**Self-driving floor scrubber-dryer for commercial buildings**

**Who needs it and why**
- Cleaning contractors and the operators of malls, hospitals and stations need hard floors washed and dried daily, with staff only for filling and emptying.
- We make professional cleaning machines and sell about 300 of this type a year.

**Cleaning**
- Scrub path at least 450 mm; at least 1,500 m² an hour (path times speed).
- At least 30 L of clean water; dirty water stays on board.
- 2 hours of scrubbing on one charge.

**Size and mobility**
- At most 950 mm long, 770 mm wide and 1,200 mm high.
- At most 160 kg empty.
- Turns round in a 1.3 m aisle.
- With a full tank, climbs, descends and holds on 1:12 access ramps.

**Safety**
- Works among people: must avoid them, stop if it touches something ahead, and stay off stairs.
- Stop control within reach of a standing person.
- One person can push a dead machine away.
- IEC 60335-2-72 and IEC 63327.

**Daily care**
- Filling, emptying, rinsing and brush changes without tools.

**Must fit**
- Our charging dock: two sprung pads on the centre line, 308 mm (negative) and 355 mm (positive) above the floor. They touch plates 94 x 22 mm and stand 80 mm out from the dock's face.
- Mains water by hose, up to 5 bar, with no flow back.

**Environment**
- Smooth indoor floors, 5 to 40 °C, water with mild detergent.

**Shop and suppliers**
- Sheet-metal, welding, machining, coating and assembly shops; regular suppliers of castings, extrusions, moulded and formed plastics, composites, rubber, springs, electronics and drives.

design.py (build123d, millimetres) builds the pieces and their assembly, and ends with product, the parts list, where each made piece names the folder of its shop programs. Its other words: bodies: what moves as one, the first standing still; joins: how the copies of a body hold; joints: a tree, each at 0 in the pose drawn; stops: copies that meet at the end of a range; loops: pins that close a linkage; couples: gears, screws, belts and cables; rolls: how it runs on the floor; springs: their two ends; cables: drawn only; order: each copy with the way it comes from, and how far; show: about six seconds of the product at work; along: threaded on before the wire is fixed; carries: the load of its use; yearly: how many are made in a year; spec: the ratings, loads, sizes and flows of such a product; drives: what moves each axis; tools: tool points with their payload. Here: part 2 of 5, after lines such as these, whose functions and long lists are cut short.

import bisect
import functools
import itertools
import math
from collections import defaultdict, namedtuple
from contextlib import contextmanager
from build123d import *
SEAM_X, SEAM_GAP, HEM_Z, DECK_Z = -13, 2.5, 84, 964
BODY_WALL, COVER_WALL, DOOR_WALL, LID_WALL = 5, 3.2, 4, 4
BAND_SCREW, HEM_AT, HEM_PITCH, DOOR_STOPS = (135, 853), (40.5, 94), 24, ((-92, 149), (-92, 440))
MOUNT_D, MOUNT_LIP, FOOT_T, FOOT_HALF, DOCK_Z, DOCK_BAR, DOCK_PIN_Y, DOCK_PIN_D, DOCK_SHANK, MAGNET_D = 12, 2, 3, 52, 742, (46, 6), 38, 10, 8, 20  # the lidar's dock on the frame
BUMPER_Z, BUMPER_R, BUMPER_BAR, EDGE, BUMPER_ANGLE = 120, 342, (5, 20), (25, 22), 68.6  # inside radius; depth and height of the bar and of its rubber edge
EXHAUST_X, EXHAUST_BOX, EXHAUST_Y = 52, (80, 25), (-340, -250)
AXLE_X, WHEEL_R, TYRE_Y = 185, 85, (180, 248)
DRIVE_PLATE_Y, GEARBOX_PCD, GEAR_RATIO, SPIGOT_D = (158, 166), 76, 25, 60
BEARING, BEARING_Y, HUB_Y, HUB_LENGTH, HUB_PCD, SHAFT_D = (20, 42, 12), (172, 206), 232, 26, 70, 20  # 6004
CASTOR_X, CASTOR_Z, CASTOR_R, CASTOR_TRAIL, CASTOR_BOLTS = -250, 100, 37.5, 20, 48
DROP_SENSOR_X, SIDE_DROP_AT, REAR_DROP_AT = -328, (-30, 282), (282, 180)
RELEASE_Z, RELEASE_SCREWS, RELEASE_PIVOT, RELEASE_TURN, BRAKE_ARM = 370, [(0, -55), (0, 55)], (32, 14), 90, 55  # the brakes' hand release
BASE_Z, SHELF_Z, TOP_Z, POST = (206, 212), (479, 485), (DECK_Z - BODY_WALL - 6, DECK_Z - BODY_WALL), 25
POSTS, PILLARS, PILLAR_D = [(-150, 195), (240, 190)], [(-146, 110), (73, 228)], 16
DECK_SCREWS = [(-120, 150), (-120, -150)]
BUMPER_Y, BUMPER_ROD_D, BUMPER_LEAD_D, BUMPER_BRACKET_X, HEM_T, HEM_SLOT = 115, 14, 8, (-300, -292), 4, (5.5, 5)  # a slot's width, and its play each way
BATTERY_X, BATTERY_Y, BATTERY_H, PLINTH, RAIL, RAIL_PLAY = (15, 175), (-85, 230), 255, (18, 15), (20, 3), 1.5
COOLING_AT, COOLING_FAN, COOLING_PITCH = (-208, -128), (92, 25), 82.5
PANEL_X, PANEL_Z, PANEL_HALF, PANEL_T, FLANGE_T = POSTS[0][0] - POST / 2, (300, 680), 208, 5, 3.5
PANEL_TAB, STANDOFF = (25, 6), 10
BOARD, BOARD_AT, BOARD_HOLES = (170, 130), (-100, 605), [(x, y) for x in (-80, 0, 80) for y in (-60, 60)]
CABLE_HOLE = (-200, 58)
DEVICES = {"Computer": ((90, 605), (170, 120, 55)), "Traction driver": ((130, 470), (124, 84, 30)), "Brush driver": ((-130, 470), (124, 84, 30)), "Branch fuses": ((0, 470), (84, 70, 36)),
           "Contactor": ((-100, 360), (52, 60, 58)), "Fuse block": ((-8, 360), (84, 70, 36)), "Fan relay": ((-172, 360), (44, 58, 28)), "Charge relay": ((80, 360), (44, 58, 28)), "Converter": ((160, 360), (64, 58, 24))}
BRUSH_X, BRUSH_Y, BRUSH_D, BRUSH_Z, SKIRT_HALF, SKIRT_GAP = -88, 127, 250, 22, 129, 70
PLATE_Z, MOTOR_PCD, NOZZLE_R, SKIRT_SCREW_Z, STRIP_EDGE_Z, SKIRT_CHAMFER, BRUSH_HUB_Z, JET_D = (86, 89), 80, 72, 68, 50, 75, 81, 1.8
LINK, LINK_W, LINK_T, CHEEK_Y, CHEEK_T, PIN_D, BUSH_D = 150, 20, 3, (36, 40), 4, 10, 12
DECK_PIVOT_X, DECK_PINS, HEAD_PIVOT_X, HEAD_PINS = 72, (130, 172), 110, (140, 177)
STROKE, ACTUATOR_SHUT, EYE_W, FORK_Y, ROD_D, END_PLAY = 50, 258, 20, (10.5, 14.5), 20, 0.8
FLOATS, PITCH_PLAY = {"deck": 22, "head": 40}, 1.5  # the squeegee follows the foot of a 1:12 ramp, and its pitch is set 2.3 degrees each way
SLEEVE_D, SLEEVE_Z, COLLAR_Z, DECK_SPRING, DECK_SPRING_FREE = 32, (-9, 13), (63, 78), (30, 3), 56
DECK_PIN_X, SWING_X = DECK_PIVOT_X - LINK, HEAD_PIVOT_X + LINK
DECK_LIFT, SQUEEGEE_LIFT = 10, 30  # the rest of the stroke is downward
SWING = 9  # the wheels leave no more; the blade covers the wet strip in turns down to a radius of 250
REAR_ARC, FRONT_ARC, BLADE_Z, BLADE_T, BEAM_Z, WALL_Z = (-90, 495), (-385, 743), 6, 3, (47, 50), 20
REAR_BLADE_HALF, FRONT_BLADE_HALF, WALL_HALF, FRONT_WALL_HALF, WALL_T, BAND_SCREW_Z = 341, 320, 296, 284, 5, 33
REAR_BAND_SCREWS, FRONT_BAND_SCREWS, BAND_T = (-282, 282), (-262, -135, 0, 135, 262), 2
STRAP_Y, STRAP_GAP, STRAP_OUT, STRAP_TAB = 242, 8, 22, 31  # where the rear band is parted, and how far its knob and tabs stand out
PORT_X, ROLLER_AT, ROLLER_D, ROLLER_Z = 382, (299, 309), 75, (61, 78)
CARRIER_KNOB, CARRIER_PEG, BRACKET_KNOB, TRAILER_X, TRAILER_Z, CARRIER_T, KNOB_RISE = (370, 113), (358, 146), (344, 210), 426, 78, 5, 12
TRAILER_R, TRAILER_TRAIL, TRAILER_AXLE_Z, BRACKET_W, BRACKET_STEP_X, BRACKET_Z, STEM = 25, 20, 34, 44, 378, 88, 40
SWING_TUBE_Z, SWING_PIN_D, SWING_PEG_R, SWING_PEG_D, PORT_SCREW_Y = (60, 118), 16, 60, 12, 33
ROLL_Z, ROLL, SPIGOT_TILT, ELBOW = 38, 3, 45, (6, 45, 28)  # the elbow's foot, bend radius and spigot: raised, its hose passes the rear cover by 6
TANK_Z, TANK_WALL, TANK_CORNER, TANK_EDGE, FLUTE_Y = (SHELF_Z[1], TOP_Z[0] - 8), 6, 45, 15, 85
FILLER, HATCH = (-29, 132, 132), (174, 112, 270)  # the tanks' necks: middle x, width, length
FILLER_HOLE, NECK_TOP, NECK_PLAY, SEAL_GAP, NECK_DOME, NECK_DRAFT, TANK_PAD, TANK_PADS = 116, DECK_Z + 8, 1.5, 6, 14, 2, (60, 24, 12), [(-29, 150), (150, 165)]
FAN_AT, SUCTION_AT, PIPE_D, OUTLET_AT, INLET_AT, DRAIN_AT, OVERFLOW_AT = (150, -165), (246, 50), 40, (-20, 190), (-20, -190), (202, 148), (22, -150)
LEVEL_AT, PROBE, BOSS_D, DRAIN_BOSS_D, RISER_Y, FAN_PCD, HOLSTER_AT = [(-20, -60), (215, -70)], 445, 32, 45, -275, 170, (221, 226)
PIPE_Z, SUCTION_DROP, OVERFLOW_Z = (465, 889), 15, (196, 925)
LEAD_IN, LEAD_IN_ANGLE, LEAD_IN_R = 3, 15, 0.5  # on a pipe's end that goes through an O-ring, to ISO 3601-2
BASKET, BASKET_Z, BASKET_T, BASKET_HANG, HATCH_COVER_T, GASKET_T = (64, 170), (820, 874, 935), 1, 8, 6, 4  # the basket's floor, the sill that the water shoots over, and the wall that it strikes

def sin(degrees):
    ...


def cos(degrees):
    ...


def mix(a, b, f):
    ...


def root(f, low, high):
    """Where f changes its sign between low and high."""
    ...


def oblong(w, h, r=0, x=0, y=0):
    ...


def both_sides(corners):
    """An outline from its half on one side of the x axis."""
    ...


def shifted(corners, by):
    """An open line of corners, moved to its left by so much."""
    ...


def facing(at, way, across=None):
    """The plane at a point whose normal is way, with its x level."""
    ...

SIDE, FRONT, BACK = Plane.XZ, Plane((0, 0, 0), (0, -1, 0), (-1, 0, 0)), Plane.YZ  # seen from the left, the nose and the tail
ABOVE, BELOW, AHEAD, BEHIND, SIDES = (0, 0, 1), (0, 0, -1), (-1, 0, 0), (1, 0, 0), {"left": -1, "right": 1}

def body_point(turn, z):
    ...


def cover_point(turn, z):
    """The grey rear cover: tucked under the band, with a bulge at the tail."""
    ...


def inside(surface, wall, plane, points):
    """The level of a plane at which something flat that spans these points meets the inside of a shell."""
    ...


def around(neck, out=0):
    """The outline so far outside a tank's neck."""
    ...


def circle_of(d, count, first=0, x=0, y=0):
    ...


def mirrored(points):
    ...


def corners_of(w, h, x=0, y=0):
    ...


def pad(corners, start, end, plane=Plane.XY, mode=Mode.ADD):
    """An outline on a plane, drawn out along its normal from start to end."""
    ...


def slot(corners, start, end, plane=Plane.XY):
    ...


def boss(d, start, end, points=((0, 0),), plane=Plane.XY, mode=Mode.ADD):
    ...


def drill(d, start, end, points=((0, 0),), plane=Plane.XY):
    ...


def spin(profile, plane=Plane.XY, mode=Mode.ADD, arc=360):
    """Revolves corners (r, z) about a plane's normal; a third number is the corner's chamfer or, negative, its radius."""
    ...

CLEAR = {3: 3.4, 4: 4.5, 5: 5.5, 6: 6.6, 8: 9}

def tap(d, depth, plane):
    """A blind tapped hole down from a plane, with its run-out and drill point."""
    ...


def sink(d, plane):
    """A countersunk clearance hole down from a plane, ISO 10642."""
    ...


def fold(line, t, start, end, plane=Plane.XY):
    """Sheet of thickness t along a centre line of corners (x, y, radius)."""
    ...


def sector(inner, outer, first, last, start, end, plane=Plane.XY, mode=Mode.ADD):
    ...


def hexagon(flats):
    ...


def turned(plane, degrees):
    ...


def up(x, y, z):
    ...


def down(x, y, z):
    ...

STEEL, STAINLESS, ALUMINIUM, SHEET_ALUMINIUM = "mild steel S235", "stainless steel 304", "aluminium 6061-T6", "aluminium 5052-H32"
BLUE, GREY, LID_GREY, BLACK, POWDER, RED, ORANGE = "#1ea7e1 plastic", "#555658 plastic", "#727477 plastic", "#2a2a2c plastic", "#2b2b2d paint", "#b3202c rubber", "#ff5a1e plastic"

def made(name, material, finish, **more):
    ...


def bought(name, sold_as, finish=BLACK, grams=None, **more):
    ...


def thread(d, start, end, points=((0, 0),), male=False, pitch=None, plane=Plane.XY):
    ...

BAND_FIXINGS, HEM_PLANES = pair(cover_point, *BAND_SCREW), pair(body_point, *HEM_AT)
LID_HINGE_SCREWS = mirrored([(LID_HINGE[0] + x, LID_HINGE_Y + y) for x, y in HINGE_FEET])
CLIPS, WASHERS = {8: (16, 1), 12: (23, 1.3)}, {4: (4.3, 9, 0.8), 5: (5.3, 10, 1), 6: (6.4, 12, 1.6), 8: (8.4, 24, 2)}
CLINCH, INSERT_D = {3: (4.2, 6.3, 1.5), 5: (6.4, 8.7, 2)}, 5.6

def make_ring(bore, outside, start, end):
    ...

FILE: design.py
def lead_in(d, end, way):
    """The corners (r, z) of a pipe's tapered end, from its face back; way is 1 at the top, -1 at the foot."""
    return [(d / 2 - LEAD_IN * math.tan(math.radians(LEAD_IN_ANGLE)), end, -LEAD_IN_R), (d / 2, end - way * LEAD_IN, -LEAD_IN_R)]


def make_washer(d):
    return make_ring(*WASHERS[d][:2], 0, WASHERS[d][2])


@functools.cache
def make_rod(d, length):
    """A stud or a dowel pin."""
    with BuildPart() as part:
        spin([(0, 0), (d / 2, 0), (d / 2, length, 0.1 * d), (0, length)])
    return part.part


@functools.cache
def make_clip(groove):
    with BuildPart() as part:
        add(make_ring(groove, CLIPS[groove][0], 0, CLIPS[groove][1]))
        slot(oblong(2 * groove, 0.85 * groove, 0, groove), 0, 2)
    return part.part


@functools.cache
def make_bush(bore, length):
    with BuildPart() as part:
        spin([(bore / 2 + 0.02, 1), (bore / 2 + 4, 1), (bore / 2 + 4, 0), (bore / 2 + 1.02, 0), (bore / 2 + 1.02, 1 - length, 0.3), (bore / 2 + 0.02, 1 - length)])
    return part.part


@functools.cache
def make_nut(d, flats, high):
    with BuildPart() as part:
        pad(hexagon(flats), 0, high)
        drill(d, 0, high)
    return part.part


@functools.cache
def make_nyloc(d, flats, high, overall):
    with BuildPart() as part:
        add(make_nut(d, flats, high))
        add(make_ring(d, 0.9 * flats, high, overall))
    return part.part


@functools.cache
def make_clinch_nut(d):
    shank, body, high = CLINCH[d]
    with BuildPart() as part:
        spin([(d / 2, -0.9), (shank / 2, -0.9), (shank / 2, 0), (body / 2, 0), (body / 2, high), (d / 2, high)])
    return part.part


@functools.cache
def make_insert():  # drawn at its hole's size; the panel bears on its flange
    with BuildPart() as part:
        spin([(2, -8), (INSERT_D / 2, -8), (INSERT_D / 2, -1), (4, -1), (4, 0), (2, 0)])
    return part.part


@functools.cache
def make_o_ring(bore, cord=3):
    with BuildPart() as part:
        Torus((bore + cord) / 2, cord / 2)
    return part.part


def make_dome_nut():
    with BuildPart() as part:
        pad(hexagon(10), 0, 4.8)
        spin([(0, 4.8), (4.75, 4.8), (4.75, 12, -4.5), (0, 12)])
        drill(6, 0, 7.2)
    return part.part


def plate(outline, t, holes=None):
    """A flat piece with round holes, which are listed by diameter."""
    with BuildPart() as part:
        pad(outline, 0, t)
        for d, points in (holes or {}).items():
            drill(d, 0, t, points)
    return part.part


# ---------------------------------------------------------------- chassis
BRUSHES, BATTERY_MIDDLE = mirrored([(BRUSH_X, BRUSH_Y)]), sum(BATTERY_X) / 2
STOP_HOLES, BATTERY_STOPS = [(-50, 0), (50, 0)], (BATTERY_Y[0] - 10.2, BATTERY_Y[1] + 10.2)
FAN_SCREWS, FAN_FOOT, FEED_HOLES = circle_of(FAN_PCD, 3, 30), 4.5, mirrored([(BRUSH_X, BRUSH_Y + 80)])
PANEL, RISER_TOP = facing((PANEL_X, 0, 0), (-1, 0, 0)), BASE_Z[1] + 38
PANEL_SCREWS = [(side * (POSTS[0][1] - (POST + PANEL_TAB[0]) / 2), z) for side in (-1, 1) for z in (314, 405)]
BOARD_POSTS, DROP_SCREWS = [(BOARD_AT[0] + x, BOARD_AT[1] + y) for x, y in BOARD_HOLES], mirrored([(0, 21)])
SIDE_DROP_SCREWS = mirrored([(SIDE_DROP_AT[0] + y, SIDE_DROP_AT[1]) for _, y in DROP_SCREWS])
REAR_DROP_SCREWS = mirrored([(REAR_DROP_AT[0], REAR_DROP_AT[1] + y) for _, y in DROP_SCREWS])
HEM_SEAT = inside(body_point, BODY_WALL, HEM_PLANES[0], corners_of(40, 18))
COOLING_SCREWS = corners_of(COOLING_PITCH, COOLING_PITCH, *COOLING_AT)[1::2]
RELEASE = facing((POSTS[1][0] + (POST + PANEL_TAB[0]) / 2, POSTS[1][1] + POST / 2, RELEASE_Z), (0, 1, 0))
DECK_ANCHOR_Z, HEAD_ANCHOR_Z = DECK_PINS[1] + ACTUATOR_SHUT + DECK_LIFT, HEAD_PINS[1] + ACTUATOR_SHUT + SQUEEGEE_LIFT


def device_screws(name):
    return [(side * (DEVICES[name][1][0] / 2 + 6), 0) for side in (-1, 1)]


@made("Base plate", STEEL, POWDER)
def make_base_plate():
    with BuildPart() as part:
        pad(both_sides([(-278, 60, 8), (BUMPER_BRACKET_X[0] - 4, 86, 8), (BUMPER_BRACKET_X[0] - 4, 140, 8), (-170, 250, 40), (-40, 300, 40), (110, 300, 40), (295, 214, 14), (295, 62, 8), (200, 62, 15)]), *BASE_Z)
        drill(120, *BASE_Z, BRUSHES)
        slot(oblong(100, 60, 8, DECK_PIN_X - 20), *BASE_Z)  # the deck's actuator goes in through this
        drill(32.3, *BASE_Z, [(EXHAUST_X, RISER_Y)])
        drill(28, *BASE_Z, mirrored([CABLE_HOLE]) + FEED_HOLES)
        drill(COOLING_FAN[0] - 4, *BASE_Z, [COOLING_AT])
        drill(BOSS_D + 8, *BASE_Z, [OVERFLOW_AT])
        drill(12, *BASE_Z, mirrored([SIDE_DROP_AT, REAR_DROP_AT]))
        drill(4, *BASE_Z, SIDE_DROP_SCREWS + REAR_DROP_SCREWS + COOLING_SCREWS)
        drill(6, *BASE_Z, [HOLSTER_AT, *((BATTERY_MIDDLE + x, y) for x, _ in STOP_HOLES for y in BATTERY_STOPS)])
    return part.part


@bought("Grommet", "rubber grommet for a 28 mm hole in 6 mm plate", "black rubber", material="rubber EPDM")
def make_grommet():
    with BuildPart() as part:
        spin([(11, -2, -1), (14, -2), (15, 0), (14, 0), (14, 6), (16, 6), (16, 8), (11, 8, -1)])
    return part.part


@made("Post", STEEL, POWDER)
def make_post():
    with BuildPart() as part:
        pad(oblong(POST, POST, 3), BASE_Z[1], SHELF_Z[0])
        slot(oblong(POST - 4, POST - 4, 1), BASE_Z[1], SHELF_Z[0])
    return part.part


@made("Panel tab", STEEL, POWDER)
def make_panel_tab():
    return plate(oblong(PANEL_TAB[0], PANEL_TAB[0]), PANEL_TAB[1], {5: [(0, 0)]})


@made("Shelf", STEEL, POWDER)
def make_shelf():
    with BuildPart() as part:
        pad(both_sides([(PANEL_X + 0.5, 214, 8), (-90, 262, 40), (180, 262, 60), (265, 205, 30), (300, 110, 40)]), *SHELF_Z)
        drill(CLEAR[6], *SHELF_Z, mirrored(PILLARS))
        drill(46, *SHELF_Z, [OUTLET_AT, INLET_AT, OVERFLOW_AT, FAN_AT, *LEVEL_AT])
        drill(62, *SHELF_Z, [DRAIN_AT, SUCTION_AT])
        drill(5, *SHELF_Z, [(FAN_AT[0] + x, FAN_AT[1] + y) for x, y in FAN_SCREWS])
    return part.part


@made("Drive plate", STEEL, POWDER)
def make_drive_plate():
    top = BASE_Z[0] - WHEEL_R
    return plate([(-56, top), (-56, -55, 54), (56, -55, 54), (56, top)], DRIVE_PLATE_Y[1] - DRIVE_PLATE_Y[0], {SPIGOT_D + 0.4: [(0, 0)], CLEAR[8]: circle_of(GEARBOX_PCD, 4, 45)})


@made("Gusset", STEEL, POWDER)
def make_gusset():
    return plate([(8, 0), (60, 0), (60, -8), (8, -64), (0, -64), (0, -8)], CHEEK_T)


@made("Link cheek", STEEL, POWDER)
def make_link_cheek():
    pins = [(DECK_PIVOT_X, z) for z in DECK_PINS] + [(HEAD_PIVOT_X, z) for z in HEAD_PINS]
    return plate([(DECK_PIVOT_X - 16, BASE_Z[0]), (DECK_PIVOT_X - 16, DECK_PINS[0] - 14, 14), (HEAD_PIVOT_X + 16, HEAD_PINS[0] - 16, 14), (HEAD_PIVOT_X + 16, BASE_Z[0])], CHEEK_T, {PIN_D: pins})


def anchor_lug(z):
    return plate([(-24, SHELF_Z[0] - z), (-24, SHELF_Z[0] - z - 4), (-12, -12, 10), (12, -12, 10), (24, SHELF_Z[0] - z - 4), (24, SHELF_Z[0] - z)], CHEEK_T, {PIN_D: [(0, 0)]})


@made("Deck anchor", STEEL, POWDER)
def make_deck_anchor():
    return anchor_lug(DECK_ANCHOR_Z)


@made("Squeegee anchor", STEEL, POWDER)
def make_squeegee_anchor():
    return anchor_lug(HEAD_ANCHOR_Z)


@made("Castor seat", STEEL, POWDER)
def make_castor_seat():
    nose = DROP_SENSOR_X - CASTOR_X
    return plate(both_sides([(nose - 12, 28, 5), (-45, 28, 10), (-32, 54, 5), (32, 54, 8)]), CHEEK_T, {CLEAR[6]: corners_of(CASTOR_BOLTS, CASTOR_BOLTS), 4: [(nose, y) for _, y in DROP_SCREWS], 12: [(nose, 0)]})


@made("Castor leg", STEEL, POWDER)
def make_castor_leg():
    high = BASE_Z[0] - CASTOR_Z - CHEEK_T
    return plate(oblong(54, high, 0, 0, high / 2), CHEEK_T)


@made("Bumper bracket", STEEL, POWDER)
def make_bumper_bracket():  # its hole is 3 over the screw, for the spread of two weldments
    top = BASE_Z[0] - BUMPER_Z
    return plate([(-21, top), (-18, -18, 16), (18, -18, 16), (21, top)], BUMPER_BRACKET_X[1] - BUMPER_BRACKET_X[0], {11: [(0, 0)]})


@made("Hem bracket", STEEL, POWDER)
def make_hem_bracket():  # the shell hangs from the top plate; its hem screws are only snug, and ride up and down these slots
    hem, step, (w, play) = HEM_PLANES[0], 22, HEM_SLOT
    face = HEM_SEAT - HEM_T / 2
    top = root(lambda y: max(hem.from_local_coords((x, y, face - 52 + side * HEM_T / 2)).Z for x in (-20, 20) for side in (-1, 1)) - BASE_Z[0], 50, 150)
    with BuildPart() as part:
        fold([(-9, face), (step, face, 1.5 * HEM_T), (step, face - 52, 1.5 * HEM_T), (top, face - 52)], HEM_T, -20, 20, BACK)
        for side in (-1, 1):
            slot(oblong(w, 20, w / 2, side * HEM_PITCH / 2, play + 2 - 10), -12, 0)
    return part.part


@made("Battery rail", STEEL, POWDER)
def make_battery_rail():  # the pack's plinth passes 1.5 from one leg and 2 from the other, clear of the root radius of 3.5, which is left off
    (leg, t), half = RAIL, (BATTERY_Y[1] - BATTERY_Y[0]) / 2
    with BuildPart() as part:
        pad([(0, 0), (leg, 0), (leg, t), (t, t), (t, leg), (0, leg)], -half, half)
    return part.part


@made("Battery stop", STEEL, "zinc steel")
def make_battery_stop():
    return plate(oblong(130, 20, 3), 8, {CLEAR[6]: STOP_HOLES})


@made("Exhaust box", STEEL, "#5a5b5e paint")
def make_exhaust_box():
    with BuildPart() as part:
        pad(oblong(*EXHAUST_BOX, 3), 0, EXHAUST_Y[1] - EXHAUST_Y[0], SIDE)
        slot(oblong(EXHAUST_BOX[0] - 4, EXHAUST_BOX[1] - 4, 1), 0, EXHAUST_Y[1] - EXHAUST_Y[0], SIDE)
        drill(25, 0, EXHAUST_BOX[1], [(0, RISER_Y - EXHAUST_Y[1])])
    return part.part


@made("Exhaust cap", STEEL, POWDER)
def make_exhaust_cap():
    return plate(oblong(*EXHAUST_BOX, 3), 2)


@made("Exhaust riser", STEEL, POWDER)
def make_exhaust_riser():
    with BuildPart() as part:
        spin([(14, HEM_Z - 0.5), (16, HEM_Z - 0.5), *lead_in(32, RISER_TOP, 1)[::-1], (14, RISER_TOP)])
    return part.part


@made("Pillar", ALUMINIUM, "aluminium")
def make_pillar():
    with BuildPart() as part:
        spin([(0, SHELF_Z[1]), (PILLAR_D / 2, SHELF_Z[1], 0.5), (PILLAR_D / 2, TOP_Z[0], 0.5), (0, TOP_Z[0])])
        tap(6, 16, up(0, 0, TOP_Z[0]))
        tap(6, 16, down(0, 0, SHELF_Z[1]))
        drill(5, -PILLAR_D, PILLAR_D, [(0, DOCK_Z)], BACK)  # for the lidar's dock, on the front pair
    return part.part


@made("Top plate", SHEET_ALUMINIUM, "aluminium")
def make_top_plate():
    t = TOP_Z[1] - TOP_Z[0]
    with BuildPart() as part:
        pad(both_sides([(-158, 125, 15), (-60, 205, 30), (50, 245, 20), (95, 245, 20), (274, 100, 20)]), *TOP_Z)
        for fixing in BAND_FIXINGS:  # the tabs that hold the rear cover's top
            face = fixing.offset(inside(cover_point, COVER_WALL, fixing, corners_of(26, 20)) - t / 2)
            cut = Plane(face.origin, Vector(face.z_dir.X, face.z_dir.Y), face.x_dir * -1)
            rise, lean = sum(TOP_Z) / 2 - face.origin.Z, cut.to_local_coords(face.from_local_coords((0, 1, 0)))
            fold([(lean.X / lean.Y * rise - 90, rise), (lean.X / lean.Y * rise, rise, 2 * t), (-10 * lean.X, -10 * lean.Y)], t, -13, 13, cut)
            drill(4, -t, t, plane=face)
        for neck in (FILLER, HATCH):
            slot(around(neck, NECK_PLAY), *TOP_Z)
        for at in mirrored(PILLARS):
            sink(6, up(*at, TOP_Z[1]))
        drill(5, *TOP_Z, DECK_SCREWS + LID_HINGE_SCREWS)
    return part.part


@made("Electrics panel", SHEET_ALUMINIUM, "aluminium")
def make_electrics_panel():
    fixings = [(at[0] + x, at[1] + y) for name, (at, _) in DEVICES.items() for x, y in device_screws(name)]
    return plate(oblong(2 * PANEL_HALF, PANEL_Z[1] - PANEL_Z[0], 10, 0, sum(PANEL_Z) / 2), PANEL_T, {CLEAR[5]: PANEL_SCREWS, 4: fixings, 4.2: BOARD_POSTS})


# ---------------------------------------------------------------- wheel drives: z runs out along the axle from the robot's middle
DRIVE_UNIT = "brushless planetary gearbox drive 24 V 300 W 3000 rpm 25:1, with spring brake 2 N m, cable release arm and magnetic encoder, IP65"
GEARBOX_Y, STATOR_Y, BRAKE_Y, ENCODER_Y, SOCKET_Y = (108, DRIVE_PLATE_Y[0]), (48, 108), (22, 48), (5, 22), 128
KEY, KEY_DEPTH, WEB, HUB_SCREWS = (6, 6, 22), 3.5, (8, 17), circle_of(HUB_PCD, 4, 45)
SEAL_Y, CIRCLIP_Y, CIRCLIP_T = (220, 227), BEARING_Y[0] - 0.1, 1.75


def keyway(start, end):
    slot(oblong(6, KEY[0], 0, SHAFT_D / 2 - 0.2), start, end)


def key_seat(middle):
    """A pocket for a DIN 6885 A key, in a shaft along z."""
    slot(oblong(KEY[0], KEY[2], KEY[0] / 2, 0, middle), SHAFT_D / 2 - KEY_DEPTH, SHAFT_D, BACK)


@bought("Gearbox case", DRIVE_UNIT, "#8f9296 paint", 1500, threads=thread(8, GEARBOX_Y[1], GEARBOX_Y[1] - 16, circle_of(GEARBOX_PCD, 4, 45)))
def make_gearbox_case():
    back, face = GEARBOX_Y
    with BuildPart() as part:
        spin([(5.05, back), (45, back, 2), (45, face, 1), (SPIGOT_D / 2, face), (SPIGOT_D / 2, face + 3, 0.5), (18.05, face + 3), (18.05, face - 14), (30.05, face - 14), (30.05, back + 5.9), (5.05, back + 5.9)])
        drill(8, face - 16, face, circle_of(GEARBOX_PCD, 4, 45))
    return part.part


@bought("Gearbox carrier", DRIVE_UNIT, "steel", 700)
def make_gearbox_carrier():
    back, face = GEARBOX_Y
    with BuildPart() as part:
        spin([(5.2, back + 6), (30, back + 6), (30, face - 14.1), (18, face - 14.1), (18, face + 2), (SHAFT_D / 2, face + 2, 0.5), (SHAFT_D / 2, SOCKET_Y - 1), (0, SOCKET_Y - 1), (0, back + 15), (5.2, back + 15)])
        keyway(SOCKET_Y - 1, face + 2)
    return part.part


@bought("Drive stator", DRIVE_UNIT, BLACK, 1250)
def make_drive_stator():
    back, face = STATOR_Y
    with BuildPart() as part:
        spin([(5.05, back), (40, back, 3), (40, face), (5.05, face), (5.05, face - 6), (22.5, face - 6), (22.5, back + 6), (5.05, back + 6)])
        boss(18, 36, 50, [(0, face - 24)], BACK)  # the plug for power, brake and encoder
    return part.part


@bought("Drive rotor", DRIVE_UNIT, "steel", 550)
def make_drive_rotor():
    with BuildPart() as part:
        boss(10, ENCODER_Y[0] + 8, GEARBOX_Y[0] + 14)
        boss(44, STATOR_Y[0] + 6.1, STATOR_Y[1] - 6.1)
        boss(50, BRAKE_Y[1] - 10, BRAKE_Y[1] - 5)  # the brake's disc
    return part.part


@bought("Drive brake", DRIVE_UNIT, "zinc steel", 450)
def make_drive_brake():
    back, face = BRAKE_Y
    with BuildPart() as part:
        spin([(6, back), (33, back, 1), (33, face), (6, face), (6, face - 4.8), (26, face - 4.8), (26, face - 10.2), (6, face - 10.2)])
        pad(oblong(BRAKE_ARM - 24, 12, 5, (BRAKE_ARM + 36) / 2), face - 4, face)  # the release arm
        boss(8, -10, 10, [(BRAKE_ARM, face + 2)], SIDE)  # takes its cable from either side
    return part.part


@bought("Drive encoder", DRIVE_UNIT, BLACK, 60)
def make_drive_encoder():
    back, face = ENCODER_Y
    with BuildPart() as part:
        spin([(0, back), (25, back, 2), (25, face), (6, face), (6, back + 7), (0, back + 7)])
    return part.part


@made("Bearing housing", ALUMINIUM, "#303032 anodised aluminium")
def make_bearing_housing():
    face, seat, shoulder = DRIVE_PLATE_Y[1], BEARING[1] / 2 + 0.01, BEARING_Y[1] + BEARING[2]
    with BuildPart() as part:
        spin([(seat, face - 4, 0.5), (SPIGOT_D / 2, face - 4, 0.5), (SPIGOT_D / 2, face), (46, face), (46, face + 8, 0.5), (27, face + 8), (27, SEAL_Y[1], 1), (18.5, SEAL_Y[1], 0.5), (18.5, shoulder), (seat, shoulder),
              (seat, CIRCLIP_Y), (22.25, CIRCLIP_Y), (22.25, CIRCLIP_Y - 1.85), (seat, CIRCLIP_Y - 1.85)])  # H7 for two 6004, whose outer rings slide in by hand and float; groove DIN 472
        drill(CLEAR[8], face, face + 8, circle_of(GEARBOX_PCD, 4, 45))
    return part.part


@made("Wheel shaft", "steel C45", "steel", threads=thread(8, HUB_Y + HUB_LENGTH - 0.5, HUB_Y + HUB_LENGTH - 18.5))
def make_wheel_shaft():
    slip, seat, end, collar = SHAFT_D / 2 - 0.02, SHAFT_D / 2 + 0.005, HUB_Y + HUB_LENGTH - 0.5, (BEARING_Y[0] + BEARING[2], BEARING_Y[1])
    with BuildPart() as part:
        spin([(0, SOCKET_Y), (slip, SOCKET_Y, 1), (slip, BEARING_Y[0] - 1), (seat, BEARING_Y[0]), (seat, collar[0]), (12.5, collar[0]), (12.5, collar[1]), (seat, collar[1]), (seat, collar[1] + BEARING[2]), (slip, collar[1] + BEARING[2] + 1), (slip, end, 1), (0, end)])
        key_seat(SOCKET_Y + 15)
        key_seat(HUB_Y + HUB_LENGTH / 2)
        tap(8, 18, up(0, 0, end))
    return part.part


@made("Seal sleeve", STAINLESS, "stainless steel")
def make_seal_sleeve():
    with BuildPart() as part:
        spin([(SHAFT_D / 2 + 0.02, BEARING_Y[1] + BEARING[2], 0.3), (13, BEARING_Y[1] + BEARING[2], 0.5), (13, HUB_Y, 0.5), (SHAFT_D / 2 + 0.02, HUB_Y, 0.3)])
    return part.part


@bought("Lip seal", "radial shaft seal 26 x 37 x 7 NBR", "black rubber", material="rubber NBR")
def make_lip_seal():  # its rubber jacket is 0.3 over the bore
    with BuildPart() as part:
        spin([(18.65, 0), (18.65, 7), (14.5, 7), (13, 3.5), (13, 2.5), (14.5, 2), (15.5, 5), (17, 5), (17, 0)])
    return part.part


@bought("Circlip", "internal circlip DIN 472 42 x 1.75", "blackened steel", material="spring steel", flexible=True)
def make_circlip():
    with BuildPart() as part:
        sector(18.2, 22.2, 15, 345, 0, CIRCLIP_T)
    return part.part


@bought("Key", "parallel key DIN 6885 A 6 x 6 x 22", "steel", material="steel C45")
def make_key():
    return plate(oblong(KEY[0] - 0.02, KEY[2] - 0.02, KEY[0] / 2 - 0.01), KEY[1])


@made("Hub", "steel C45", "zinc steel")
def make_hub():  # carries a wheel or a brush
    with BuildPart() as part:
        spin([(SHAFT_D / 2, 0, 0.5), (42, 0, 0.5), (42, WEB[0], 0.5), (18, WEB[0]), (18, HUB_LENGTH, 1), (SHAFT_D / 2, HUB_LENGTH, 0.5)])
        keyway(0, HUB_LENGTH)
        drill(6, 0, WEB[0], HUB_SCREWS)
    return part.part


WHEEL = "drive wheel 170 x 68 with polyurethane tyre, 36 pilot, 4 holes on 70"


@bought("Wheel", WHEEL, "#2e2e30 paint", 1700)
def make_wheel():
    back, face = (y - HUB_Y for y in TYRE_Y)
    with BuildPart() as part:
        spin([(56, back), (WHEEL_R - 9, back), (WHEEL_R - 9, face + 1, 1), (45.2, face + 1), (45.2, face + 4), (45.9, face + 4), (45.9, face + 7, 0.6), (43, face + 7), (43, WEB[1]), (18.1, WEB[1]), (18.1, WEB[0]), (56, WEB[0], -6)])
        boss(9, face + 1, face + 4, circle_of(126, 8, 22.5))  # the rim's bolts
        drill(CLEAR[6], *WEB, HUB_SCREWS)
    return part.part


@bought("Tyre", WHEEL, "#8a7346 rubber", 380)
def make_tyre():
    back, face = (y - HUB_Y for y in TYRE_Y)
    with BuildPart() as part:
        spin([(WHEEL_R - 9, back), (WHEEL_R, back, -5), (WHEEL_R, face, -5), (WHEEL_R - 9, face)])
    return part.part


@bought("Hub cap", "snap-on hub cap 92", BLACK, material="PP")
def make_hub_cap():
    with BuildPart() as part:
        spin([(46, 19.9), (45.3, 19.9), (45.3, 18.5), (46, WEB[1]), (48.5, WEB[1]), (48.5, 28, -4), (28, 29), (26, 37, -3), (0, 37), (0, 35), (24.5, 35), (26.5, 27), (46, 26, -2)])
    return part.part


RELEASE_LEVER = "over-centre lever for two brake cables, 90 degrees"


@bought("Release base", RELEASE_LEVER, "zinc steel", 90)
def make_release_base():
    y, z = RELEASE_PIVOT
    with BuildPart() as part:
        pad(oblong(24, 126, 4), 0, 3)
        for start in (6.1, -9):
            pad([(y - 12, 3), (y + 12, 3), (y + 8, z + 8, 7), (y - 8, z + 8, 7)], start, start + 2.9, BACK)
        boss(6, -7, 7, [RELEASE_PIVOT], BACK)
        for x in (-9, 9):  # the stops for the sheaths
            pad(oblong(6, 10, 0, x, -42), 3, 13)
        drill(CLEAR[5], 0, 3, RELEASE_SCREWS)
    return part.part


@bought("Release lever", RELEASE_LEVER, "#c8383c plastic", 50)
def make_release_lever():  # pulled out, it frees both brakes without power, and the side door won't shut
    y, z = RELEASE_PIVOT
    with BuildPart() as part:
        boss(16, -6, 6, [RELEASE_PIVOT], BACK)
        pad([(y, z - 5), (y, z + 8), (y - 76, z + 12, 2), (y - 76, z + 6, 2)], -6, 6, BACK)
        pad([(y, z), (y + z - 3, z), (y + z - 3, z + 8), (y, z + 8)], -6, 6, BACK)  # the heel that meets the base
        drill(6.04, -6, 6, [RELEASE_PIVOT], BACK)
    return part.part


# A castor's z is its swivel, and 0 the face that it is fixed by; its wheel trails toward +x.
FRONT_CASTOR, TRAILER = "plate castor 75 x 28, polyurethane, 150 kg", "stem castor 50 x 20, rubber, M8 x 40"


def castor_head(race):
    """The fixed part's king pin, whose head keeps the fork on."""
    spin([(0, -3), (race, -3), (race, -6), (6, -6), (6, -11.1), (9, -11.1), (9, -12.5), (0, -12.5)])


def castor_fork(race, trail, drop, half, t):
    with BuildPart() as part:
        spin([(6.05, -6.05), (race, -6.05), (race, -11), (6.05, -11)])
        for start in (half, -half - t):
            pad([(-race * 0.6, -7), (race * 0.7, -7), (trail + 10, -drop + 8, 8), (trail + 4, -drop - 10, 7), (trail - 10, -drop - 6, 7)], start, start + t, SIDE)
        boss(6, -half, half, [(trail, -drop)], SIDE)
        for start in (half + t, -half - t - 2):
            boss(11, start, start + 2, [(trail, -drop)], SIDE)
    return part.part


def castor_wheel(inner, r, half):
    with BuildPart() as part:
        spin([(inner, -half), (r, -half, -half / 2), (r, half, -half / 2), (inner, half)])
    return part.part


@bought("Castor plate", FRONT_CASTOR, "zinc steel", 180)
def make_castor_plate():
    with BuildPart() as part:
        pad(oblong(CASTOR_BOLTS + 16, CASTOR_BOLTS + 16, 8), -3, 0)
        castor_head(25)
        drill(CLEAR[6], -3, 0, corners_of(CASTOR_BOLTS, CASTOR_BOLTS))
    return part.part


@bought("Castor fork", FRONT_CASTOR, "zinc steel", 150)
def make_castor_fork():
    return castor_fork(25, CASTOR_TRAIL, CASTOR_Z - CASTOR_R, 14.2, 3)


@bought("Castor wheel", FRONT_CASTOR, "#4a4a4c rubber", 220)
def make_castor_wheel():
    return castor_wheel(3.05, CASTOR_R, 14)


# ---------------------------------------------------------------- lifts
ACTUATOR = "linear actuator 24 V 750 N 10 mm/s, stroke 50, self-locking screw, slotted rod end, limit switches and position sensor"
LINK_HALF = CHEEK_Y[0] - 1.6
PIN_GRIPS = {"Link pin": 2 * CHEEK_Y[1], "Anchor pin": 2 * FORK_Y[1]}


@made("Link", STEEL, "zinc steel")
def make_link():
    side, web = LINK_HALF - LINK_T / 2, -LINK_W / 2 - 7 + LINK_T / 2
    with BuildPart() as part:
        fold([(-side, 0), (-side, web, 4.5), (side, web, 4.5), (side, 0)], LINK_T, 25, LINK - 25, BACK)
        for start in (-LINK_HALF, LINK_HALF - LINK_T):
            pad(oblong(LINK + LINK_W, LINK_W, LINK_W / 2, LINK / 2), start, start + LINK_T, SIDE)
        drill(BUSH_D, -LINK_HALF, LINK_HALF, [(0, 0), (LINK, 0)], SIDE)
    return part.part


def pin(grip):
    r, groove = PIN_D / 2 - 0.02, -grip - END_PLAY
    with BuildPart() as part:
        spin([(0, 3), (7, 3, 0.5), (7, 0), (r, 0), (r, groove), (4, groove), (4, groove - 1.05), (r, groove - 1.05), (r, groove - 4, 0.8), (0, groove - 4)])  # groove DIN 6799 8
    return part.part


@made("Link pin", "stainless steel 303", "stainless steel")
def make_link_pin():
    return pin(PIN_GRIPS["Link pin"])


@made("Anchor pin", "stainless steel 303", "stainless steel")
def make_anchor_pin():
    return pin(PIN_GRIPS["Anchor pin"])

@bought("Actuator case", ACTUATOR, "#9a9da1 paint", 850)
def make_actuator_case():
    piston = 190 - ACTUATOR_SHUT
    with BuildPart() as part:
        pad([(-11, -16), (11, -16), (11, 11, 11), (-11, 11, 11)], -EYE_W / 2, EYE_W / 2, SIDE)
        pad(oblong(84, 42, 20, -20), -50, -15)
        boss(38, -130, -50, [(-40, 0)])
        boss(32, COLLAR_Z[1] + 4 - ACTUATOR_SHUT, -50)
        drill(PIN_D + 0.04, -EYE_W, EYE_W, plane=SIDE)
        drill(ROD_D + 0.1, -ACTUATOR_SHUT, piston)
        drill(26.1, piston - 10 - STROKE, piston)
    return part.part


def actuator_rod(floats):
    """Raised, the pin hangs at the foot of the slot; on the floor it floats in it."""
    with BuildPart() as part:
        spin([(0, SLEEVE_Z[0]), (ROD_D / 2, SLEEVE_Z[0], 0.8), (ROD_D / 2, 180), (13, 180), (13, 190), (0, 190)])
        slot(oblong(PIN_D + 0.04, PIN_D + 0.04 + floats, PIN_D / 2 + 0.02, 0, floats / 2), -ROD_D, ROD_D, SIDE)
    return part.part


@bought("Actuator rod", ACTUATOR, "stainless steel", 250)
def make_actuator_rod():
    return actuator_rod(FLOATS["deck"])


@bought("Long-slot rod", ACTUATOR, "stainless steel", 225)
def make_long_slot_rod():
    return actuator_rod(FLOATS["head"])


@bought("Pitch bolt", "hexagon-head shoulder bolt 10 x 8, M6 x 15", "stainless steel", material=STAINLESS, threads=thread(6, 0, -15, male=True))
def make_pitch_bolt():  # the lower link turns on its shoulder
    with BuildPart() as part:
        spin([(0, -15), (3, -15, 0.6), (3, 0), (PIN_D / 2 - 0.02, 0), (PIN_D / 2 - 0.02, 8), (0, 8)])
        pad(hexagon(13), 8, 13)
    return part.part


@made("Float sleeve", "acetal (POM)", BLACK)
def make_float_sleeve():  # guides the pin along the rod, and seats the deck's spring
    low, high = SLEEVE_Z
    with BuildPart() as part:
        spin([(ROD_D / 2 + 0.08, low, 0.5), (SLEEVE_D / 2, low, 0.5), (SLEEVE_D / 2, high, 0.5), (ROD_D / 2 + 0.08, high, 0.5)])
        drill(PIN_D + 0.1, -SLEEVE_D, SLEEVE_D, plane=SIDE)
    return part.part


@made("Deck spring", STAINLESS, "stainless steel")
def make_deck_spring():  # 7.2 N/mm: with the deck's weight, 20 kg on the brushes at touch-down and 30 kg after 13 mm more of stroke
    return make_ring(DECK_SPRING[0] - 2 * DECK_SPRING[1], DECK_SPRING[0], 0, COLLAR_Z[0] - SLEEVE_Z[1])


@bought("Spring collar", "one-piece clamp collar 20 x 40 x 15, with its screw", "stainless steel", material=STAINLESS)
def make_spring_collar():
    with BuildPart() as part:
        add(make_ring(ROD_D, 40, *COLLAR_Z))
        slot(oblong(20, 1.6, 0, 15), *COLLAR_Z)
    return part.part


# ---------------------------------------------------------------- scrub deck
GEARMOTOR = "DC motor 24 V 300 W with planetary gearbox 18:1, 160 rpm, output lip seal"
MOTOR_SCREWS, GEARMOTOR_H, HUB_DROP = circle_of(MOTOR_PCD, 4, 45), 197, PLATE_Z[1] - BRUSH_HUB_Z


def skirt_line(out, r=0):
    """The line so far outside the faceted wall round one brush, about that brush's middle."""
    a, b = SKIRT_HALF, SKIRT_HALF - SKIRT_CHAMFER
    return shifted([(-a, SKIRT_GAP - BRUSH_Y), (-a, b, r), (-b, a, r), (b, a, r), (a, b, r), (a, SKIRT_GAP - BRUSH_Y)], out)


def skirt_screws(out):
    line = [Vector(*c[:2], SKIRT_SCREW_Z) for c in skirt_line(0)]
    return [facing((a + b) / 2, Vector(0, 0, 1).cross(b - a)).offset(out) for a, b in zip(line, line[1:])]


def skirt_layer(inner, t, low, high, hole):
    with BuildPart() as part:
        fold(skirt_line(inner + t / 2, 2 * WALL_T), t, low, high)
        for plane in skirt_screws(inner):
            drill(hole, 0, t, plane=plane)
    return part.part


@made("Deck plate", STAINLESS, "stainless steel")
def make_deck_plate():
    with BuildPart() as part:
        pad(both_sides([(BRUSH_X + c[0], BRUSH_Y + c[1], 8) for c in skirt_line(2)[1:-1]]), *PLATE_Z)
        drill(136, *PLATE_Z, [(CASTOR_X, 0)])  # room for the castor's swing
        for x, y in BRUSHES:
            drill(50.2, *PLATE_Z, [(x, y)])
            drill(CLEAR[6], *PLATE_Z, [(x + u, y + v) for u, v in MOTOR_SCREWS])
        drill(CLEAR[6], *PLATE_Z, mirrored([(BRUSH_X, BRUSH_Y + NOZZLE_R)]))
    return part.part


@made("Deck wall", STAINLESS, "stainless steel")
def make_deck_wall():
    return skirt_layer(-WALL_T, WALL_T, STRIP_EDGE_Z + 6, PLATE_Z[0], 5)


@made("Skirt", "rubber NR", RED)
def make_skirt():
    return skirt_layer(0, 3, BRUSH_Z + 2, PLATE_Z[0] - 1, CLEAR[5])


@made("Skirt strip", STAINLESS, "stainless steel")
def make_skirt_strip():
    return skirt_layer(3, 2, STRIP_EDGE_Z, PLATE_Z[0] - 2, CLEAR[5])


@made("Deck cheek", STAINLESS, "stainless steel")
def make_deck_cheek():
    return plate([(-45, PLATE_Z[1]), (45, PLATE_Z[1]), (45, PLATE_Z[1] + 6), (12, DECK_PINS[1] + 13, 12), (-12, DECK_PINS[1] + 13, 12), (-45, PLATE_Z[1] + 6)], CHEEK_T, {PIN_D: [(0, z) for z in DECK_PINS]})


@bought("Brush motor", GEARMOTOR, BLACK, 3300, threads=thread(6, 0, 12, MOTOR_SCREWS))
def make_brush_motor():
    with BuildPart() as part:
        spin([(13.05, -2.5), (25, -2.5, 0.5), (25, 0), (48, 0, 1), (48, 70, 4), (40, 70), (40, GEARMOTOR_H - 12, 2), (35, GEARMOTOR_H - 12), (35, GEARMOTOR_H, -4), (0, GEARMOTOR_H), (0, 40.1), (25.05, 40.1), (25.05, 9.9), (13.05, 9.9)])
        boss(16, GEARMOTOR_H, GEARMOTOR_H + 12, [(-18, 0)])  # plug
        drill(6, 0, 12, MOTOR_SCREWS)
    return part.part


@bought("Brush spindle", GEARMOTOR, "steel", 600, threads=thread(8, HUB_LENGTH - 0.5, HUB_LENGTH - 18.5))
def make_brush_spindle():  # z points down from the hub's seat
    end, r = HUB_LENGTH - 0.5, SHAFT_D / 2 - 0.02
    with BuildPart() as part:
        spin([(0, -HUB_DROP - 40), (25, -HUB_DROP - 40), (25, -HUB_DROP - 10), (13, -HUB_DROP - 10), (13, 0), (r, 0), (r, end, 1), (0, end)])
        key_seat(HUB_LENGTH / 2)
        drill(8, end - 18, end)
    return part.part


@bought("Brush", "disc brush 250, nylon bristles, 36 pilot, 4 lug holes on 70, with a magnet ring of 60 N", "#3a3a3c plastic", 900)
def make_brush():  # pulls off by hand; the gutter's lip turns the flung water down among the bristles
    tips, r = BRUSH_HUB_Z - BRUSH_Z, BRUSH_D / 2
    with BuildPart() as part:
        spin([(18.1, WEB[0]), (48, WEB[0]), (48, 15), (NOZZLE_R + 12, 15), (NOZZLE_R + 7, WEB[0]), (r - 7, WEB[0], -2), (r - 7, 22), (r - 12, 22), (r, tips), (58, tips), (60, 22), (46, 22), (46, WEB[1]), (18.1, WEB[1])])
        drill(10.6, *WEB, HUB_SCREWS)
        drill(6, 14, tips, circle_of(2 * NOZZLE_R + 15, 8))
    return part.part


@bought("Nozzle", "bulkhead hose barb M6 for 6 mm hose, with a 1.8 mm metering jet", "brass", material="brass C360", threads=thread(6, 0, -11, male=True))
def make_nozzle():  # the jets share the water evenly: 1 L/min in all from a full tank, 0.7 from a low one, less as the valve is pulsed
    with BuildPart() as part:
        pad(hexagon(10), 0, 5)
        spin([(0, -11), (3, -11), (3, 5), (3.5, 14), (2.8, 20), (0, 20)])
        drill(3.5, -8, 20)
        drill(JET_D, -11, -8)
    return part.part


# ---------------------------------------------------------------- squeegee
HEAD_Z = (SWING_TUBE_Z[1], SWING_TUBE_Z[1] + 4)
CARRIER_Z = (BEAM_Z[1], BEAM_Z[1] + CARRIER_T)
SWING_FOOT_Z = (ROLL_Z - 11, CARRIER_Z[1] + 1.5)
PORT_SCREWS = mirrored([(PORT_X - 2, PORT_SCREW_Y)])
ELBOW_AXIS = Axis((PORT_X - ELBOW[1], 0, BEAM_Z[1] + ELBOW[0]), (0, -1, 0))
ELBOW_END = facing(ELBOW_AXIS.position + Vector(cos(SPIGOT_TILT), 0, sin(SPIGOT_TILT)) * ELBOW[1], (-sin(SPIGOT_TILT), 0, cos(SPIGOT_TILT))).offset(ELBOW[2])
BAND_EDGES = (WALL_Z + 1, BEAM_Z[0] - 2)


def on_arc(arc, out, y, z=BAND_SCREW_Z):
    """The plane so far outside a wall's face, which looks backward on the rear arc and forward on the front one."""
    way, turn = 1 if arc is REAR_ARC else -1, math.degrees(math.asin(y / arc[1]))
    return facing((arc[0] + (arc[1] + way * out) * cos(turn), (arc[1] + way * out) * sin(turn), z), (way * cos(turn), way * sin(turn), 0))


def curved_strip(arc, inner, t, half, low, high, hole, notches=()):
    way, turn = 1 if arc is REAR_ARC else -1, math.degrees(math.asin(half / arc[1]))
    with BuildPart() as part:
        sector(*sorted(arc[1] + way * out for out in (inner, inner + t)), -turn, turn, low, high, up(arc[0], 0, 0))
        for y in REAR_BAND_SCREWS if arc is REAR_ARC else FRONT_BAND_SCREWS:
            drill(hole, -1, t + 1, plane=on_arc(arc, inner, y))
        for y in notches:
            slot(oblong(5, 16), -1, t + 1, on_arc(arc, inner, y, low))
    return part.part


@made("Squeegee head", STEEL, POWDER)
def make_squeegee_head():
    side = sum(CHEEK_Y) / 2
    with BuildPart() as part:
        fold([(-side, HEAD_PINS[1] + 14), (-side, sum(HEAD_Z) / 2, 6), (side, sum(HEAD_Z) / 2, 6), (side, HEAD_PINS[1] + 14)], CHEEK_T, -20, 20, BACK)
        drill(PIN_D, -CHEEK_Y[1], CHEEK_Y[1], [(0, HEAD_PINS[1])], SIDE)
        slot(oblong(CLEAR[6] + 2 * PITCH_PLAY, CLEAR[6], CLEAR[6] / 2, 0, HEAD_PINS[0]), -CHEEK_Y[1], CHEEK_Y[1], SIDE)  # the pitch bolts are clamped anywhere along this
        drill(26.2, *HEAD_Z)
    return part.part


@made("Swing tube", STEEL, POWDER)
def make_swing_tube():
    low, high = SWING_TUBE_Z
    with BuildPart() as part:
        spin([(9, low, 0.5), (13, low, 0.5), (13, low + 4), (14, low + 4), (14, high), (13, high), (13, HEAD_Z[1], 0.5), (9, HEAD_Z[1], 0.5)])
    return part.part


@made("Swing stop", STEEL, POWDER)
def make_swing_stop():
    r, end = SWING_PEG_D / 2 + 0.6, SWING - math.degrees(0.6 / SWING_PEG_R)
    with BuildPart() as part:
        pad(both_sides([(-19, 19, 18), (SWING_PEG_R + 15, 26, 10)]), 0, CHEEK_T)
        drill(26.2, 0, CHEEK_T)
        sector(SWING_PEG_R - r, SWING_PEG_R + r, -end, end, 0, CHEEK_T, mode=Mode.SUBTRACT)
        drill(2 * r, 0, CHEEK_T, mirrored([(SWING_PEG_R * cos(end), SWING_PEG_R * sin(end))]))
    return part.part


@made("Swing peg", STAINLESS, "#3a3a3c paint")
def make_swing_peg():
    with BuildPart() as part:
        boss(SWING_PEG_D, CARRIER_Z[0], SWING_TUBE_Z[0] + CHEEK_T + 1)
    return part.part


@made("Swing pin", STAINLESS, "stainless steel")
def make_swing_pin():  # the carrier rolls on a pin through its foot
    r, groove, (foot, collar) = SWING_PIN_D / 2 - 0.02, HEAD_Z[1] + 1.1, SWING_FOOT_Z
    with BuildPart() as part:
        spin([(0, foot), (EYE_W / 2, foot, 0.5), (EYE_W / 2, collar), (12, collar), (12, SWING_TUBE_Z[0] - 1.1), (r, SWING_TUBE_Z[0] - 1.1), (r, groove), (6, groove), (6, groove + 1.35), (r, groove + 1.35), (r, groove + 4, 1), (0, groove + 4)])
        drill(PIN_D, -EYE_W, EYE_W, [(0, ROLL_Z)], BACK)
    return part.part


@made("Roll lug", STAINLESS, "#3a3a3c paint")
def make_roll_lug():
    top = CARRIER_Z[0] - ROLL_Z
    return plate([(-20, top), (-20, top - 4), (-11, -12, 10), (11, -12, 10), (20, top - 4), (20, top)], CHEEK_T, {PIN_D: [(0, 0)]})


@made("Carrier", STAINLESS, "#3a3a3c paint")
def make_carrier():  # its slots open backward, so that a snagged squeegee pulls off
    x, y = CARRIER_PEG
    outline = both_sides([(SWING_X - 26, 30, 16), (335, 70, 40), (x - 18, y + 14, 8), (x + 16, y + 14, 12), (CARRIER_KNOB[0] + 22, 70, 8), (PORT_X - 40, 48, 12)])
    with BuildPart() as part:
        add(plate(outline, CARRIER_T, {SWING_PEG_D + 0.2: [(SWING_X + SWING_PEG_R, 0)]}))
        slot(oblong(EYE_W + 0.6, (EYE_W + 2 * (CARRIER_Z[1] - ROLL_Z) * sin(ROLL)) / cos(ROLL), EYE_W / 2 + 0.3, SWING_X), 0, CARRIER_T)  # its ends stop the roll
        for w, at in ((CLEAR[8], CARRIER_KNOB), (CLEAR[6], CARRIER_PEG)):
            for x, y in mirrored([at]):
                slot(oblong(60, w, w / 2, x + 30 - w / 2, y), 0, CARRIER_T)
    return part.part


@made("Beam", STAINLESS, "stainless steel")
def make_beam():
    x, y = ROLLER_AT
    with BuildPart() as part:
        sector(REAR_ARC[1] - 80, REAR_ARC[1] + 5, -45, 45, *BEAM_Z, up(REAR_ARC[0], 0, 0))
        drill(2 * (FRONT_ARC[1] - 5), *BEAM_Z, [(FRONT_ARC[0], 0)])
        pad(oblong(900, 2 * y), *BEAM_Z, mode=Mode.INTERSECT)
        for side in (-1, 1):  # an ear for the wall roller, with a guard turned down outside the blade
            pad(oblong(52, 30, 0, x + 10, side * (y - 2)), *BEAM_Z)
            fold([(side * y, sum(BEAM_Z) / 2), (side * (y + 20), sum(BEAM_Z) / 2, 5.5), (side * (y + 20), WALL_Z)], 3, x, x + 36, BACK)
        drill(30, *BEAM_Z, [(PORT_X, 0)])
        drill(CLEAR[5], *BEAM_Z, PORT_SCREWS)
        drill(8, *BEAM_Z, mirrored([CARRIER_KNOB, BRACKET_KNOB]))
        drill(6, *BEAM_Z, mirrored([CARRIER_PEG]))
        drill(10.2, *BEAM_Z, mirrored([ROLLER_AT]))
    return part.part


@made("Rear wall", STAINLESS, "stainless steel")
def make_rear_wall():
    return curved_strip(REAR_ARC, -WALL_T, WALL_T, WALL_HALF, WALL_Z, BEAM_Z[0], 5)


@made("Front wall", STAINLESS, "stainless steel")
def make_front_wall():
    return curved_strip(FRONT_ARC, -WALL_T, WALL_T, FRONT_WALL_HALF, WALL_Z, BEAM_Z[0], 5)


@made("Rear blade", "rubber NR", RED)
def make_rear_blade():
    return curved_strip(REAR_ARC, 0, BLADE_T, REAR_BLADE_HALF, BLADE_Z, BEAM_Z[0], CLEAR[5])


@made("Front blade", "rubber NR", RED)
def make_front_blade():  # the notches let the water in
    return curved_strip(FRONT_ARC, 0, BLADE_T, FRONT_BLADE_HALF, BLADE_Z, BEAM_Z[0], CLEAR[5], range(-250, 251, 50))


STRAP = on_arc(REAR_ARC, BLADE_T + BAND_T, STRAP_Y)
STRAP_SCREW = Plane(STRAP.offset(STRAP_OUT).origin, STRAP.z_dir, STRAP.x_dir)


def strap(side):
    """One part of the rear band: from its end screw to a tab at the parting."""
    r, y, knee = REAR_ARC[1] + BLADE_T + BAND_T / 2, side * (STRAP_GAP + BAND_T) / 2, 2 * side  # the last 2 degrees are left straight for the brake
    parting, end = math.degrees(math.asin(STRAP_Y / REAR_ARC[1])), side * math.degrees(math.asin(WALL_HALF / REAR_ARC[1]))
    level = turned(up(REAR_ARC[0], 0, 0), parting)
    with BuildPart() as part:
        sector(r - BAND_T / 2, r + BAND_T / 2, *sorted((knee, end - parting)), *BAND_EDGES, level)
        fold([(r * cos(knee), r * sin(knee)), ((r - y * sin(knee)) / cos(knee), y, 1.5 * BAND_T), (r + STRAP_TAB, y)], BAND_T, *BAND_EDGES, level)
        drill(CLEAR[5], -1, BAND_T + 1, plane=on_arc(REAR_ARC, BLADE_T, REAR_BAND_SCREWS[side > 0]))
        drill(CLEAR[5] if side > 0 else CLINCH[5][0], -STRAP_GAP, STRAP_GAP, plane=STRAP_SCREW)
    return part.part


@made("Rear band", STAINLESS, "stainless steel")
def make_rear_band():  # the knob draws it to 100 N, and so it presses the blade on its wall all along
    return strap(-1)


@made("Band end", STAINLESS, "stainless steel")
def make_band_end():
    return strap(1)


@made("Front band", STAINLESS, "stainless steel")
def make_front_band():
    return curved_strip(FRONT_ARC, BLADE_T, BAND_T, WALL_HALF, *BAND_EDGES, CLEAR[5])


@made("Roller pin", STAINLESS, "stainless steel", threads=thread(6, ROLLER_Z[1] + 0.3, ROLLER_Z[1] + 8, male=True))
def make_roller_pin():
    low, top = ROLLER_Z[0], ROLLER_Z[1] + 0.3
    with BuildPart() as part:
        spin([(0, BEAM_Z[0]), (5, BEAM_Z[0], 0.3), (5, BEAM_Z[1]), (8, BEAM_Z[1]), (8, low), (4.95, low), (4.95, top), (2.25, top), (2.25, top + 1.6), (3, top + 1.6), (3, top + 8, 0.6), (0, top + 8)])
    return part.part


@bought("Wall roller", "buffer wheel 75 x 17, bore 10, rubber on nylon", "#3b3c3e rubber", 70)
def make_wall_roller():
    with BuildPart() as part:
        spin([(5.02, ROLLER_Z[0]), (ROLLER_D / 2, ROLLER_Z[0], -5), (ROLLER_D / 2, ROLLER_Z[1], -5), (5.02, ROLLER_Z[1])])
    return part.part


@made("Trailer bracket", STAINLESS, "stainless steel")
def make_trailer_bracket():
    low, high, front, back = BEAM_Z[1] + 1.5, BRACKET_Z + 1.5, BRACKET_KNOB[0] - 16, TRAILER_X + 20
    with BuildPart() as part:
        fold([(front, low), (BRACKET_STEP_X, low, 5.5), (BRACKET_STEP_X, high, 5.5), (back, high)], 3, -BRACKET_W / 2, BRACKET_W / 2, SIDE)
        pad(both_sides([(front, BRACKET_W / 2, 5), (back, BRACKET_W / 2, 12)]), 0, 100, mode=Mode.INTERSECT)
        drill(CLEAR[8], 0, 100, [(BRACKET_KNOB[0], 0), (TRAILER_X, 0)])
    return part.part


@bought("Trailer stem", TRAILER, "zinc steel", 35, threads=thread(8, 0, STEM, male=True))
def make_trailer_stem():  # its nut sets the blade's bite, 3 as drawn, from 6 higher to 10 lower; the knob locks it
    with BuildPart() as part:
        pad(hexagon(19), -3, 0)
        castor_head(17)
        spin([(0, 0), (4, 0), (4, STEM, 1), (0, STEM)])
    return part.part


@bought("Trailer fork", TRAILER, "zinc steel", 60)
def make_trailer_fork():
    return castor_fork(17, TRAILER_TRAIL, TRAILER_Z - TRAILER_AXLE_Z, 10.2, 2)


@bought("Trailer hub", TRAILER, "#d9d9d9 plastic", 12)
def make_trailer_hub():
    with BuildPart() as part:
        boss(30, -10, 10)
        drill(6.1, -10, 10)
        for first in range(0, 360, 45):  # pockets between the spokes
            for start in (-10, 4):
                sector(7, 13, first + 6, first + 39, start, start + 6, mode=Mode.SUBTRACT)
    return part.part


@bought("Trailer tyre", TRAILER, "black rubber", 30)
def make_trailer_tyre():
    return castor_wheel(15, TRAILER_R, 10)


def star(r, hub, high, neck=0):
    spin([(0, 0), (hub, 0), (hub + 1, neck + high, -1), (0, neck + high)])
    for k in range(5):
        pad([(0, 0.3 * high), (r, 0.55 * high, 1), (r, high + 2, 1), (0, high)], -r / 9, r / 9, Plane((0, 0, neck), (cos(72 * k), sin(72 * k), 0), (sin(72 * k), -cos(72 * k), 0)))


@bought("Star knob", "five-arm star knob 50, M8 through", ORANGE, 18, threads=thread(8, 0, 16))
def make_star_knob():
    with BuildPart() as part:
        star(25, 10, 16)
        drill(8, 0, 20)
    return part.part


@bought("Band knob", "five-arm star knob 40 with a neck and stud M5 x 20", ORANGE, 16, threads=thread(5, 0, -20, male=True))
def make_band_knob():
    with BuildPart() as part:
        star(20, 6, 16, 12)
        boss(5, -20, 0)
    return part.part


@made("Suction elbow", "PA12", BLACK)
def make_suction_elbow():  # for a 38 mm hose
    foot = up(PORT_X, 0, BEAM_Z[1])
    with BuildPart() as part:
        pad(oblong(42, 2 * PORT_SCREW_Y + 16, 14, PORT_X - 1), BEAM_Z[1], BEAM_Z[1] + 5)
        for d, mode in ((38, Mode.ADD), (32, Mode.SUBTRACT)):
            boss(d, 0, ELBOW[0], plane=foot, mode=mode)
            revolve(foot.offset(ELBOW[0]) * Face(Wire.make_circle(d / 2)), ELBOW_AXIS, SPIGOT_TILT, mode=mode)
            boss(d, -ELBOW[2], 0, plane=ELBOW_END, mode=mode)
        spin([(18, -9), (20, -8), (19, 0), (18, 0)], ELBOW_END)  # barb
        drill(CLEAR[5], BEAM_Z[1], BEAM_Z[1] + 5, PORT_SCREWS)
    return part.part


# ---------------------------------------------------------------- bumper
BUMPER_END = turned(up(SEAM_X, 0, BUMPER_Z), 180 - BUMPER_ANGLE)
ROD_ENDS = [BUMPER_BRACKET_X[0] - SEAM_X + math.sqrt(BUMPER_R ** 2 - (BUMPER_Y + side * BUMPER_ROD_D / 2) ** 2) for side in (-1, 1)]  # its length on the inner and the outer side


@made("Bumper bar", STEEL, "#3c3d3f paint")
def make_bumper_bar():  # a hard blow near an end lays it on the shell, 4 behind it
    with BuildPart() as part:
        spin(corners_of(*BUMPER_BAR, BUMPER_R + BUMPER_BAR[0] / 2), BUMPER_END, arc=2 * BUMPER_ANGLE)
        drill(BUMPER_LEAD_D, BUMPER_R - 1, BUMPER_R + BUMPER_BAR[0] + 1, plane=facing(BUMPER_END.origin, AHEAD))  # for the edge's lead
    return part.part


@bought("Safety edge", "pressure-sensitive safety edge 25 x 22 x 861, self-adhesive, normally closed contact chain 24 V 1 A, trips at 30 N, 18 mm overtravel", "#3c3d3f rubber", 360, material="rubber EPDM")
def make_safety_edge():
    back, front, half = BUMPER_R + BUMPER_BAR[0], BUMPER_R + BUMPER_BAR[0] + EDGE[0], EDGE[1] / 2
    with BuildPart() as part:
        spin([(back, -half), (front, -half, -3), (front, half, -3), (back, half)], BUMPER_END, arc=2 * BUMPER_ANGLE)
    return part.part


@made("Bumper rod", STEEL, "#3c3d3f paint")
def make_bumper_rod():  # mitred to the bar
    r = BUMPER_ROD_D / 2
    with BuildPart() as part:
        boss(BUMPER_ROD_D, 0, ROD_ENDS[0] + 1)
        slot([(-2 * r, mix(*ROD_ENDS, -0.5)), (2 * r, mix(*ROD_ENDS, 1.5)), (2 * r, 60), (-2 * r, 60)], -2 * r, 2 * r, SIDE)
        tap(8, 16, down(0, 0, 0))
    return part.part


# ---------------------------------------------------------------- water and air
G12, G1 = {"d": 21, "pitch": 1.814}, {"d": 33.2, "pitch": 2.309}  # pipe threads G1/2 and G1
FILLER_BORE, NECK_H, SOCKET_DEPTH, TAIL_LENGTH, DRAIN_VALVE = 104, NECK_TOP - TANK_Z[1], 16, 40, (55, 30)
COVER_Z = NECK_TOP + GASKET_T - 0.4
BASKET_SCREWS = mirrored([(HATCH[0], HATCH[2] / 2 - 16)])
FLOAT_VALVE, BALL_D, BALL_Y, BALL_SEAT, BALL_RISE = "float shut-off with return bend and socket for 40 mm pipe", 40, 48, 30, 30
BALL_Z = -math.sqrt(BALL_D ** 2 - BALL_SEAT ** 2) / 2 - BALL_RISE
BALL_AT = up(FAN_AT[0], FAN_AT[1] + BALL_Y, PIPE_Z[1] + BALL_Z)
